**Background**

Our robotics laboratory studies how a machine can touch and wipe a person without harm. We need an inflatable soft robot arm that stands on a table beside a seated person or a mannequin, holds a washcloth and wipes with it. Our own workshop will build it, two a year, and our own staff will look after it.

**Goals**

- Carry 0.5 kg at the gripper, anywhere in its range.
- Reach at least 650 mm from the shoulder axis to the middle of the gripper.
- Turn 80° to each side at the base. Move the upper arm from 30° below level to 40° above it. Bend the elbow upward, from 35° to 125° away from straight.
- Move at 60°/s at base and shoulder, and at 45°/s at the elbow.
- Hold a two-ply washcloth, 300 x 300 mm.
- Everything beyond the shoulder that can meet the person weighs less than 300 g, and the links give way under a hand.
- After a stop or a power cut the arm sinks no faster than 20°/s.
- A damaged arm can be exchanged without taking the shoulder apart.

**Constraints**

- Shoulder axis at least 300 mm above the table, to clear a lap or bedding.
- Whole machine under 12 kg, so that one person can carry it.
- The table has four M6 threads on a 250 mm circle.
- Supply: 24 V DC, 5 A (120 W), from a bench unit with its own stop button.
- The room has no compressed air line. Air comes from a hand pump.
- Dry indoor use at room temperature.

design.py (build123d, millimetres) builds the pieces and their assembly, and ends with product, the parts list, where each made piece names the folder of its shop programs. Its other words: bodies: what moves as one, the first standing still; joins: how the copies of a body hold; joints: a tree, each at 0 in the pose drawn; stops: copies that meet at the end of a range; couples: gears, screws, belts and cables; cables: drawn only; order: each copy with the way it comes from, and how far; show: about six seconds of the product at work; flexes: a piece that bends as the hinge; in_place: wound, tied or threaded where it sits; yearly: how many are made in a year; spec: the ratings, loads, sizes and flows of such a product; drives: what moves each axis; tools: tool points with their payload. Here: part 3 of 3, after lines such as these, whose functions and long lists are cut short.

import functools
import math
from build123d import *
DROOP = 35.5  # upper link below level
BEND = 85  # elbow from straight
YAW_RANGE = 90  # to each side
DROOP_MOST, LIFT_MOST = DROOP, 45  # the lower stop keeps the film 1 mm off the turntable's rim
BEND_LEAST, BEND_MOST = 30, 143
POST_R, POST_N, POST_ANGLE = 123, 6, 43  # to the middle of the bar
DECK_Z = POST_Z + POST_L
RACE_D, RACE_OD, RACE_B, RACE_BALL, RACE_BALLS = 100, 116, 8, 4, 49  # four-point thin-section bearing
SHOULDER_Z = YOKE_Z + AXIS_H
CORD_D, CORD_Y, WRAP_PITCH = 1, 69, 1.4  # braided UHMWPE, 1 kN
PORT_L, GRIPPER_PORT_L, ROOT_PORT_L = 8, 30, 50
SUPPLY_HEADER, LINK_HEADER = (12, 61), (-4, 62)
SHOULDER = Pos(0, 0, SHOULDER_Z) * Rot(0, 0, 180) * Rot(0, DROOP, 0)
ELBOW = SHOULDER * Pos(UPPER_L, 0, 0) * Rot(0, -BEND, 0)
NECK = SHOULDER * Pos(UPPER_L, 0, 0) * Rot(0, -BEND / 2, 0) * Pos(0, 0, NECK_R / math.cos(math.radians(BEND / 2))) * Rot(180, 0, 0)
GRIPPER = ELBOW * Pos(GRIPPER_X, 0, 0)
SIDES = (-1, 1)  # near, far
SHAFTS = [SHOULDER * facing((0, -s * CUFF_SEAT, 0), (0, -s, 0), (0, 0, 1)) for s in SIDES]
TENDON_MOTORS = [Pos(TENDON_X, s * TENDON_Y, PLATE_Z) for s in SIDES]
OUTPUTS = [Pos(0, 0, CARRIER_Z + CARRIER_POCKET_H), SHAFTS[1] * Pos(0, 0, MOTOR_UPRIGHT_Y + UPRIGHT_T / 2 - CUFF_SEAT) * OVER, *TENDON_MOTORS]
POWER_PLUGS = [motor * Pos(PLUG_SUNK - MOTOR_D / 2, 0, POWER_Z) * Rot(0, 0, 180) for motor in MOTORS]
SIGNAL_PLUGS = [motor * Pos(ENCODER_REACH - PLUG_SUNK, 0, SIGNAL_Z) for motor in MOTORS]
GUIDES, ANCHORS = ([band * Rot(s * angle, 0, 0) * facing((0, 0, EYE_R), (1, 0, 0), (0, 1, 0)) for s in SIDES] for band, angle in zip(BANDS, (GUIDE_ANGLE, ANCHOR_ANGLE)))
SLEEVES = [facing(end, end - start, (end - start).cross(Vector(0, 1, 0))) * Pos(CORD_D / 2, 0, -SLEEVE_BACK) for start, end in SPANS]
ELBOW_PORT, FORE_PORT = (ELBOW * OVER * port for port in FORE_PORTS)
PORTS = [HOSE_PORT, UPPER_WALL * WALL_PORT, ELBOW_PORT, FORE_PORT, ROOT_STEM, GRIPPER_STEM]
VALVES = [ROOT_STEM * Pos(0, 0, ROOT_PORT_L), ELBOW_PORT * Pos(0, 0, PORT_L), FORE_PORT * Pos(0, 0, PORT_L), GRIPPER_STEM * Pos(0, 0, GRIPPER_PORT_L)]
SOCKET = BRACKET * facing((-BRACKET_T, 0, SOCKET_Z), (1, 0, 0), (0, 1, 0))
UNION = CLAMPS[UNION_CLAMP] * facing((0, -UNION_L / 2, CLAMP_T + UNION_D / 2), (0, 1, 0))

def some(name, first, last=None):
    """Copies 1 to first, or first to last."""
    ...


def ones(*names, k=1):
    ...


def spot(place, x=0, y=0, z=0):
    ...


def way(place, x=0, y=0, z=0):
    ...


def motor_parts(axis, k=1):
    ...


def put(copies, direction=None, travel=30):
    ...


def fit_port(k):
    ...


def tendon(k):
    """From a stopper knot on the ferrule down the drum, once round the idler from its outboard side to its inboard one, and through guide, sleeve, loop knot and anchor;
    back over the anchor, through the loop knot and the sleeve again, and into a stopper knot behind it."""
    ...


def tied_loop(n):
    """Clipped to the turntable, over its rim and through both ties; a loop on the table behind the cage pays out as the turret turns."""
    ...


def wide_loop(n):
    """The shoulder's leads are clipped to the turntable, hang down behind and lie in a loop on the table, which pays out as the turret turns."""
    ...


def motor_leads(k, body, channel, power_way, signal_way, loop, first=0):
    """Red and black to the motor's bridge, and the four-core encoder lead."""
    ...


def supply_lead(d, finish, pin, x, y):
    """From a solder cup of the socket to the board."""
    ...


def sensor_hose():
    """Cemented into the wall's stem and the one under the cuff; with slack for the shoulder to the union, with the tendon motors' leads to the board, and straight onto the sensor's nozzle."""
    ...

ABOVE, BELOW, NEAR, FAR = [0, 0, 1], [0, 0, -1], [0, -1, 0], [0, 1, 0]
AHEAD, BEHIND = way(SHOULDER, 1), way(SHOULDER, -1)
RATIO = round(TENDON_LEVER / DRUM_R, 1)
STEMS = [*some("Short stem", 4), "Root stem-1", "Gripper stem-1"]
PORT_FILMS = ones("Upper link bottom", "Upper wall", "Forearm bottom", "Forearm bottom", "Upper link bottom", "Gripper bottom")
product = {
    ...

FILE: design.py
    "joins": [
        *[[foot, "Base disc-1", "glue"] for foot in some("Foot", POST_N)],
        *[[pin, "Turntable-1", "press"] for pin in ones("Stop pin", "Dowel")],
        ["Socket insert-1", "Socket shell-1", "press"], ["Socket pins-1", "Socket insert-1", "press"],
        ["Circlip-1", "Stub shaft-1", "snap"], ["Circlip-2", "Drive shaft-1", "snap"],
        *[[f"{part}-{k}", f"Upright-{k}", "press"] for part in ("Shoulder bearing outer", "Shoulder stop pin") for k in (1, 2)],
        # The plugs hold by their friction locks
        *[[f"{plug}-{k + 1}", end, "press"] for plug in ("Motor plug", "Encoder plug") for k, end in enumerate(["Base encoder-1", "Shoulder encoder-1", *some("Tendon encoder", 2)])],
        *[[liner, "Cuff-1", "glue"] for liner in some("Cuff liner", 2)],  # the filled link is held by the foam that it squeezes; emptied, it comes out
        # High-frequency lap and fin welds, which are also the air seals; the turned and milled fittings are solvent-welded. A sample of each fin weld must bear 200 N/50 mm in peel
        *[[f"{a}-1" if "-" not in a else a, f"{b}-1" if "-" not in b else b, "weld"] for a, b in [
            ("Upper link top", "Upper link bottom"), ("Upper wall", "Upper link top"), ("Upper wall", "Upper link bottom"), ("Elbow neck", "Upper link top"), ("Elbow neck", "Forearm top"),
            ("Elbow neck back", "Upper link bottom"), ("Elbow neck back", "Forearm bottom"), ("Elbow neck", "Elbow neck back"), ("Forearm top", "Forearm bottom"), ("Forearm wall", "Forearm top"),
            ("Forearm wall", "Forearm bottom"), ("Tendon band-1", "Upper link top"), ("Tendon band-2", "Forearm top"), ("Tendon guide-1", "Tendon band-1"), ("Tendon guide-2", "Tendon band-1"),
            ("Tendon anchor-1", "Tendon band-2"), ("Tendon anchor-2", "Tendon band-2"), ("Gripper top", "Gripper bottom"), ("Gripper lining-1", "Gripper lining-2"), ("Gripper lining-1", "Gripper top"),
            ("Gripper lining-2", "Gripper bottom"), ("Gripper top", "Forearm top"), ("Gripper bottom", "Forearm bottom"), ("Gripper stay-1", "Forearm top"), ("Gripper stay-1", "Gripper top"),
            ("Gripper stay-2", "Forearm bottom"), ("Gripper stay-2", "Gripper bottom")]],
        *[[flange, film, "weld"] for flange, film in zip(some("Port flange", 6), PORT_FILMS)],
        *[[flange, tube, "weld"] for flange, tube in zip(some("Port flange", 6), STEMS)],
        *[[valve, STEMS[k], "press"] for valve, k in zip(some("Fill valve", 4), (4, 2, 3, 5))],
        *[[hood, valve, "press"] for hood, valve in zip(some("Valve hood", 3), some("Fill valve", 2, 4))],
        *[[strip, f"{link} {half}-1", "weld"] for name, link in (("Upper seam strip", "Upper link"), ("Forearm seam strip", "Forearm")) for strip in some(name, 2) for half in ("top", "bottom")],
        ["Cable clamp-2", "Hose union-1", "clamp"],
        *[["Washcloth back-1", lining, "clamp"] for lining in some("Gripper lining", 2)],
    ],
    "joints": [
        {"name": "yaw", "type": "hinge", "on": "base", "moves": "turret", "at": [0, 0, DECK_Z - RACE_B / 2], "axis": ABOVE, "range": [-YAW_RANGE, YAW_RANGE]},
        {"name": "shoulder", "type": "hinge", "on": "turret", "moves": "upper link", "at": spot(SHOULDER), "axis": FAR, "range": [DROOP - DROOP_MOST, DROOP + LIFT_MOST]},
        {"name": "elbow", "type": "hinge", "on": "upper link", "moves": "forearm", "at": spot(ELBOW), "axis": FAR, "range": [BEND_LEAST - BEND, BEND_MOST - BEND], "flexes": "Elbow neck-1"},
        *[{"name": f"{side} drum", "type": "hinge", "on": "turret", "moves": f"{side} drum", "at": spot(place), "axis": ABOVE} for side, place in zip(("near", "far"), TENDON_MOTORS)],
        *[{"name": f"{side} idler", "type": "hinge", "on": "upper link", "moves": f"{side} idler", "at": [0, s * CORD_Y, SHOULDER_Z], "axis": FAR} for side, s in zip(("near", "far"), SIDES)],
    ],
    # Homing, at a quarter of the voltage: yaw and shoulder run to their stops until their encoders stand still. Both cords are then paid out, the air opens the elbow,
    # and each is wound in until the elbow's pressure begins to rise; from there the pressure gives the angle to 5 degrees
    "stops": [{"joint": "shoulder", "at": at, "between": ["Cuff-1", "Shoulder stop pin-2"]} for at in (DROOP - DROOP_MOST, DROOP + LIFT_MOST)],
    # The ratios are those of this pose; they change with the lever, and the drums also take up 0.4 mm of cord for each degree that the shoulder rises
    "couples": [
        *[{"follows": f"{side} drum", "drive": "elbow", "ratio": -s * RATIO, "drum": f"Drum-{k}", "cable": True} for k, side, s in zip((1, 2), ("near", "far"), SIDES)],
    ],

    "drives": [
        {"joint": "yaw", "by": ["Base gearhead-1", "Base motor shaft-1"], "rated": 5, "peak": 6.5, "speed": 60},
        {"joint": "shoulder", "by": ["Shoulder gearhead-1", "Shoulder motor shaft-1"], "rated": 5, "peak": 6.5, "speed": 60},
        # Both tendon motors pull, 48 N each at their current limit, which together is four fifths of the link's buckling load; the peak is that at full bend, after a third is lost in the guides.
        {"joint": "elbow", "by": ["Tendon gearhead-1", "Tendon motor shaft-1"], "with": "shoulder", "rated": 4.5, "peak": 5.4, "speed": 45},
    ],
    "tools": [{"on": "Gripper lining-1", "at": spot(GRIPPER), "payload_kg": 0.5}],
    # Rails: 24 V, 5 A from the bench supply through the socket and a 5 A fuse. The stop button, outside with the supply, lies in the coil circuit of five relays (two poles of the socket, 0.2 A fuse).
    # The main relay (8 A DC) feeds the four bridges through a soft start (1.4 A) and holds itself in, so that after a stop only the controller's reset brings it back. Each motor's own relay
    # parts it from its bridge and shorts it: at a stop or a power cut the arm stays inflated and sinks at about 15 degrees a second to the shoulder's stop. The controller reads the stop loop and the bridges' rail.
    # The supply takes no current back: a suppressor behind the fuse takes what the motors return as they brake, and holds the rail at 29 to 34 V.
    # A converter (42 V at most) gives 5 V, 1 A to the controller module and the pressure sensor, and a regulator 3.3 V, 0.25 A to the encoders. Each motor has a DRV8871 bridge (2 A limit, 0.67 A on the tendons)
    # and a red and a black lead of 0.75 mm2; each encoder has a four-core lead to two inputs of the module. The hose brings the elbow's pressure to the sensor. There are no mechanical brakes and no fan.
    "cables": [
        tendon(0), tendon(1), sensor_hose(),
        *motor_leads(0, "base", "base", [(42, 15, 52), (76, 16, 62)], [(-46, -8, 34), (-42, 26, 42), (0, 44, 52), (40, 30, 60)], lambda n: []),
        *motor_leads(1, "turret", "shoulder", [(12, 255, 393), (32, 255, 364), (12, 252, 308)], [(-6, 258, 302)], wide_loop),
        *motor_leads(2, "turret", "near tendon", [(77, -57, 226), (84, -54, 206), (104, -36, 199)], [(168, -58, 210), (150, -62, 201), (120, -52, 199), (112, -32, 198)], tied_loop),
        *motor_leads(3, "turret", "far tendon", [(77, 57, 226), (92, 54, 207), (112, 25, 203), (113, -8, 202)], [(168, 56, 210), (150, 44, 201), (120, 16, 200), (117, -12, 200)], tied_loop, 3),
        supply_lead(2.2, "red plastic", 0, SUPPLY_HEADER[0] + 2, SUPPLY_HEADER[1]), supply_lead(2.2, "black plastic", 1, SUPPLY_HEADER[0] - 2, SUPPLY_HEADER[1]),
        supply_lead(3, "grey plastic", 4, *LINK_HEADER),  # five cores: the stop loop, the serial link and its ground
    ],
    # Screws in metal are set with medium threadlocker
    "order": [
        {"group": "cuff", "steps": [
            put("Cuff-1"), put(some("Cuff liner", 2), AHEAD, 80), put("Cuff ring-1", BEHIND), put(some("Ring screw", 4), BEHIND), put("Cuff ring-2", AHEAD),
            put(some("Ring screw", 5, 8), AHEAD), put("Stub shaft-1", NEAR), put(some("Flange screw", 4), NEAR), put("Idler-1", NEAR, 40), put("Drive shaft-1", FAR), put(some("Flange screw", 5, 8), FAR, 50),
            put("Idler-2", FAR, 50)]},
        {"group": "near side", "steps": [put("Upright-1"), put("Gusset-1", NEAR), put("Brace screw-1", FAR), put("Shoulder stop pin-1", FAR)]},
        {"group": "far side", "steps": [put("Upright-2"), put("Web-1", FAR), put("Brace screw-2", NEAR), put("Shoulder stop pin-2", NEAR)]},
        {"group": "shoulder drive", "steps": [put(motor_parts("Shoulder")), put("Motor key-2", way(OUTPUTS[1], 1)), put("Motor upright-1", NEAR, 40), put(some("Shoulder motor screw", 4), NEAR)]},
        {"group": "yoke", "steps": [
            put("@cuff"), put("@near side", NEAR, 40), put(ones("Shoulder bearing outer", "Shoulder bearing inner"), NEAR), put("Circlip-1", NEAR), put("@far side", FAR, 40),
            put(ones("Shoulder bearing outer", "Shoulder bearing inner", k=2), FAR), put("Circlip-2", FAR), put("Shaft key-1", way(SHAFTS[1], 1), 40), put([*some("Coupling", 2), "Coupling disc-1"], FAR, 40),
            put("@shoulder drive", FAR, 40), put("Brace screw-3", FAR), put(some("Coupling set screw", 2), way(SHAFTS[1], 1))]},
        {"group": "tendon drive", "steps": [
            put("Tendon plate-1"), put(some("Stand leg", 2), BELOW), put(some("Plate screw", 4), ABOVE), put(motor_parts("Tendon"), BELOW, 200), put(motor_parts("Tendon", 2), BELOW, 200),
            put(some("Tendon motor screw", 8), ABOVE), put(some("Motor key", 3, 4), [1, 0, 0]), put(some("Drum", 2), ABOVE), put(some("Drum set screw", 2), [1, 0, 0])]},
        {"group": "cage", "steps": [put("Deck-1"), put(some("Post", POST_N), BELOW), put(some("Post screw", 12), ABOVE)]},
        {"group": "hub", "steps": [put("Base hub-1"), put(ones("Base bearing outer", "Base bearing balls", "Base bearing inner"), ABOVE), put("Bearing spacer-1", ABOVE)]},
        {"group": "base drive", "steps": [put(motor_parts("Base")), put("Motor key-1", [1, 0, 0]), put("Bearing carrier-1", ABOVE, 40), put(some("Base motor screw", 4), ABOVE)]},
        {"group": "supply panel", "steps": [put("Socket bracket-1"), put(ones("Socket shell", "Socket insert", "Socket pins"), way(SOCKET, z=-1), 40), put("Socket nut-1", way(SOCKET, z=1))]},
        {"group": "floor", "steps": [
            put("Base disc-1"), put(some("Standoff", 6), ABOVE), put(some("Standoff screw", 6), BELOW), put("Driver board-1", ABOVE), put(some("Board screw", 6), ABOVE), put("@supply panel", ABOVE, 50),
            put(some("Bracket screw", 2), ABOVE, 50), put("Cable clamp-1", ABOVE), put("Clamp screw-1", ABOVE), put(some("Foot", POST_N), BELOW)]},
        {"group": "ring gripper", "steps": [
            put("Gripper bottom-1"), *fit_port(5), put("Gripper lining-2", way(ELBOW, z=1), 50), put("Gripper lining-1", way(ELBOW, z=1)), put("Gripper top-1", way(ELBOW, z=1), 50)]},
        # The arm's two halves are made up open, so that an electrode backs every lap and fitting
        {"group": "sensor wall", "steps": [put("Upper wall-1"), *fit_port(1)]},
        {"group": "lower half", "steps": [
            put("Upper link bottom-1"), *fit_port(0), *fit_port(4), put("Elbow neck back-1", way(SHOULDER, z=-1)), put("Forearm bottom-1", way(ELBOW, z=1), 100), *fit_port(2), *fit_port(3),
            put("@sensor wall", way(SHOULDER, z=1), 100), put("Forearm wall-1", way(ELBOW, z=1), 100)]},
        {"group": "upper half", "steps": [
            put("Upper link top-1"), put("Tendon band-1", way(SHOULDER, z=1), 60), *[put(f"Tendon guide-{k + 1}", way(place, y=1)) for k, place in enumerate(GUIDES)], put("Elbow neck-1", way(SHOULDER, 1, 0, 1)),
            put("Forearm top-1", way(ELBOW, 1), 60), put("Tendon band-2", way(ELBOW, z=1), 60), *[put(f"Tendon anchor-{k + 1}", way(place, y=1)) for k, place in enumerate(ANCHORS)]]},
        # The walls' skirts are welded to the upper half through the open sides; the pinch and the side seams are closed last, from outside, and each chamber is tested under water before the strips are welded round its side seams
        {"group": "arm", "steps": [
            put("@lower half"), put("@upper half", way(NECK, z=-1), 120), put("@ring gripper", way(ELBOW, 1), 60), put("Gripper stay-1", way(ELBOW, z=1)), put("Gripper stay-2", way(ELBOW, z=-1)),
            {"put": [*some("Upper seam strip", 2), *some("Forearm seam strip", 2)], "in_place": "folded"}]},
        {"group": "union", "steps": [put("Cable clamp-2"), put("Hose union-1", way(UNION, z=1))]},
        put("Turntable-1"), put(ones("Stop pin", "Dowel"), ABOVE), put("@union", ABOVE), put("Clamp screw-4", ABOVE), put("@yoke", ABOVE), put(some("Upright screw", 6) + some("Turntable screw", 2), BELOW),
        put(ones("Tendon lead clamp", "Shoulder lead clamp"), ABOVE), put(some("Clamp screw", 2, 3), ABOVE),  # the clips come with the leads in them
        put("@tendon drive", ABOVE, 250), put(some("Turntable screw", 3, 6), BELOW),
        put("@cage", BELOW), put("@hub", BELOW, 220), put(some("Hub screw", 4), BELOW, 200), put("@base drive", BELOW, 220), put(some("Carrier screw", 6), BELOW, 200),
        put("Motor plug-1", way(POWER_PLUGS[0], 1), 15), put("Encoder plug-1", way(SIGNAL_PLUGS[0], 1), 15), put("@floor", BELOW, 60), put(some("Post screw", 13, 24), BELOW),
        *[put(f"{plug}-{k + 1}", way(places[k], 1), 15) for plug, places in (("Motor plug", POWER_PLUGS), ("Encoder plug", SIGNAL_PLUGS)) for k in (1, 2, 3)],
        put("@arm", AHEAD, 150),  # drawn through the cuff empty and folded, its stems fed out through their holes
        *[put(f"Fill valve-{k + 1}", way(place, z=1), 12) for k, place in enumerate(VALVES)],
        *[put(f"Valve hood-{k + 1}", way(place, z=1)) for k, place in enumerate(VALVES[1:])],
        # Sleeve and ferrule are threaded on before their knots are tied; each knot is drawn tight with 100 N on the cord alone, and the cord's ends are melted to a bead
        put(some("Ferrule", 2), ABOVE), *[put(f"Loop sleeve-{k + 1}", way(place, z=-1), 20) for k, place in enumerate(SLEEVES)],
        {"put": [*some("Cable tie", 2), "Shoulder tie-1"], "in_place": "tied"}, {"put": ones("Washcloth back", "Washcloth pile"), "in_place": "threaded"},
    ],
    "show": [
        {"move": {"shoulder": 45, "elbow": -48}, "seconds": 1.6},
        {"move": {"yaw": 25, "shoulder": 30, "elbow": -25}, "seconds": 0.9},
        {"move": {"yaw": -25, "shoulder": 30, "elbow": -25}, "seconds": 1.1},
        {"move": {"yaw": 10, "shoulder": 22, "elbow": 8}, "seconds": 1.2},
        {"move": {"yaw": 0, "shoulder": 0, "elbow": 0}, "seconds": 1.2},
    ],
    "spec": {
        "grams": 11000,
        "volts": 24, "watts": 120,
        "flows": [{"of": "air", "bar": 0.25, "in": spot(ELBOW_PORT, z=1), "out": spot(PORTS[1], z=PORT_L - 2), "bore": 1.5}],  # from the elbow's fill stem, through the throat, to the sensor's hose
    },
}
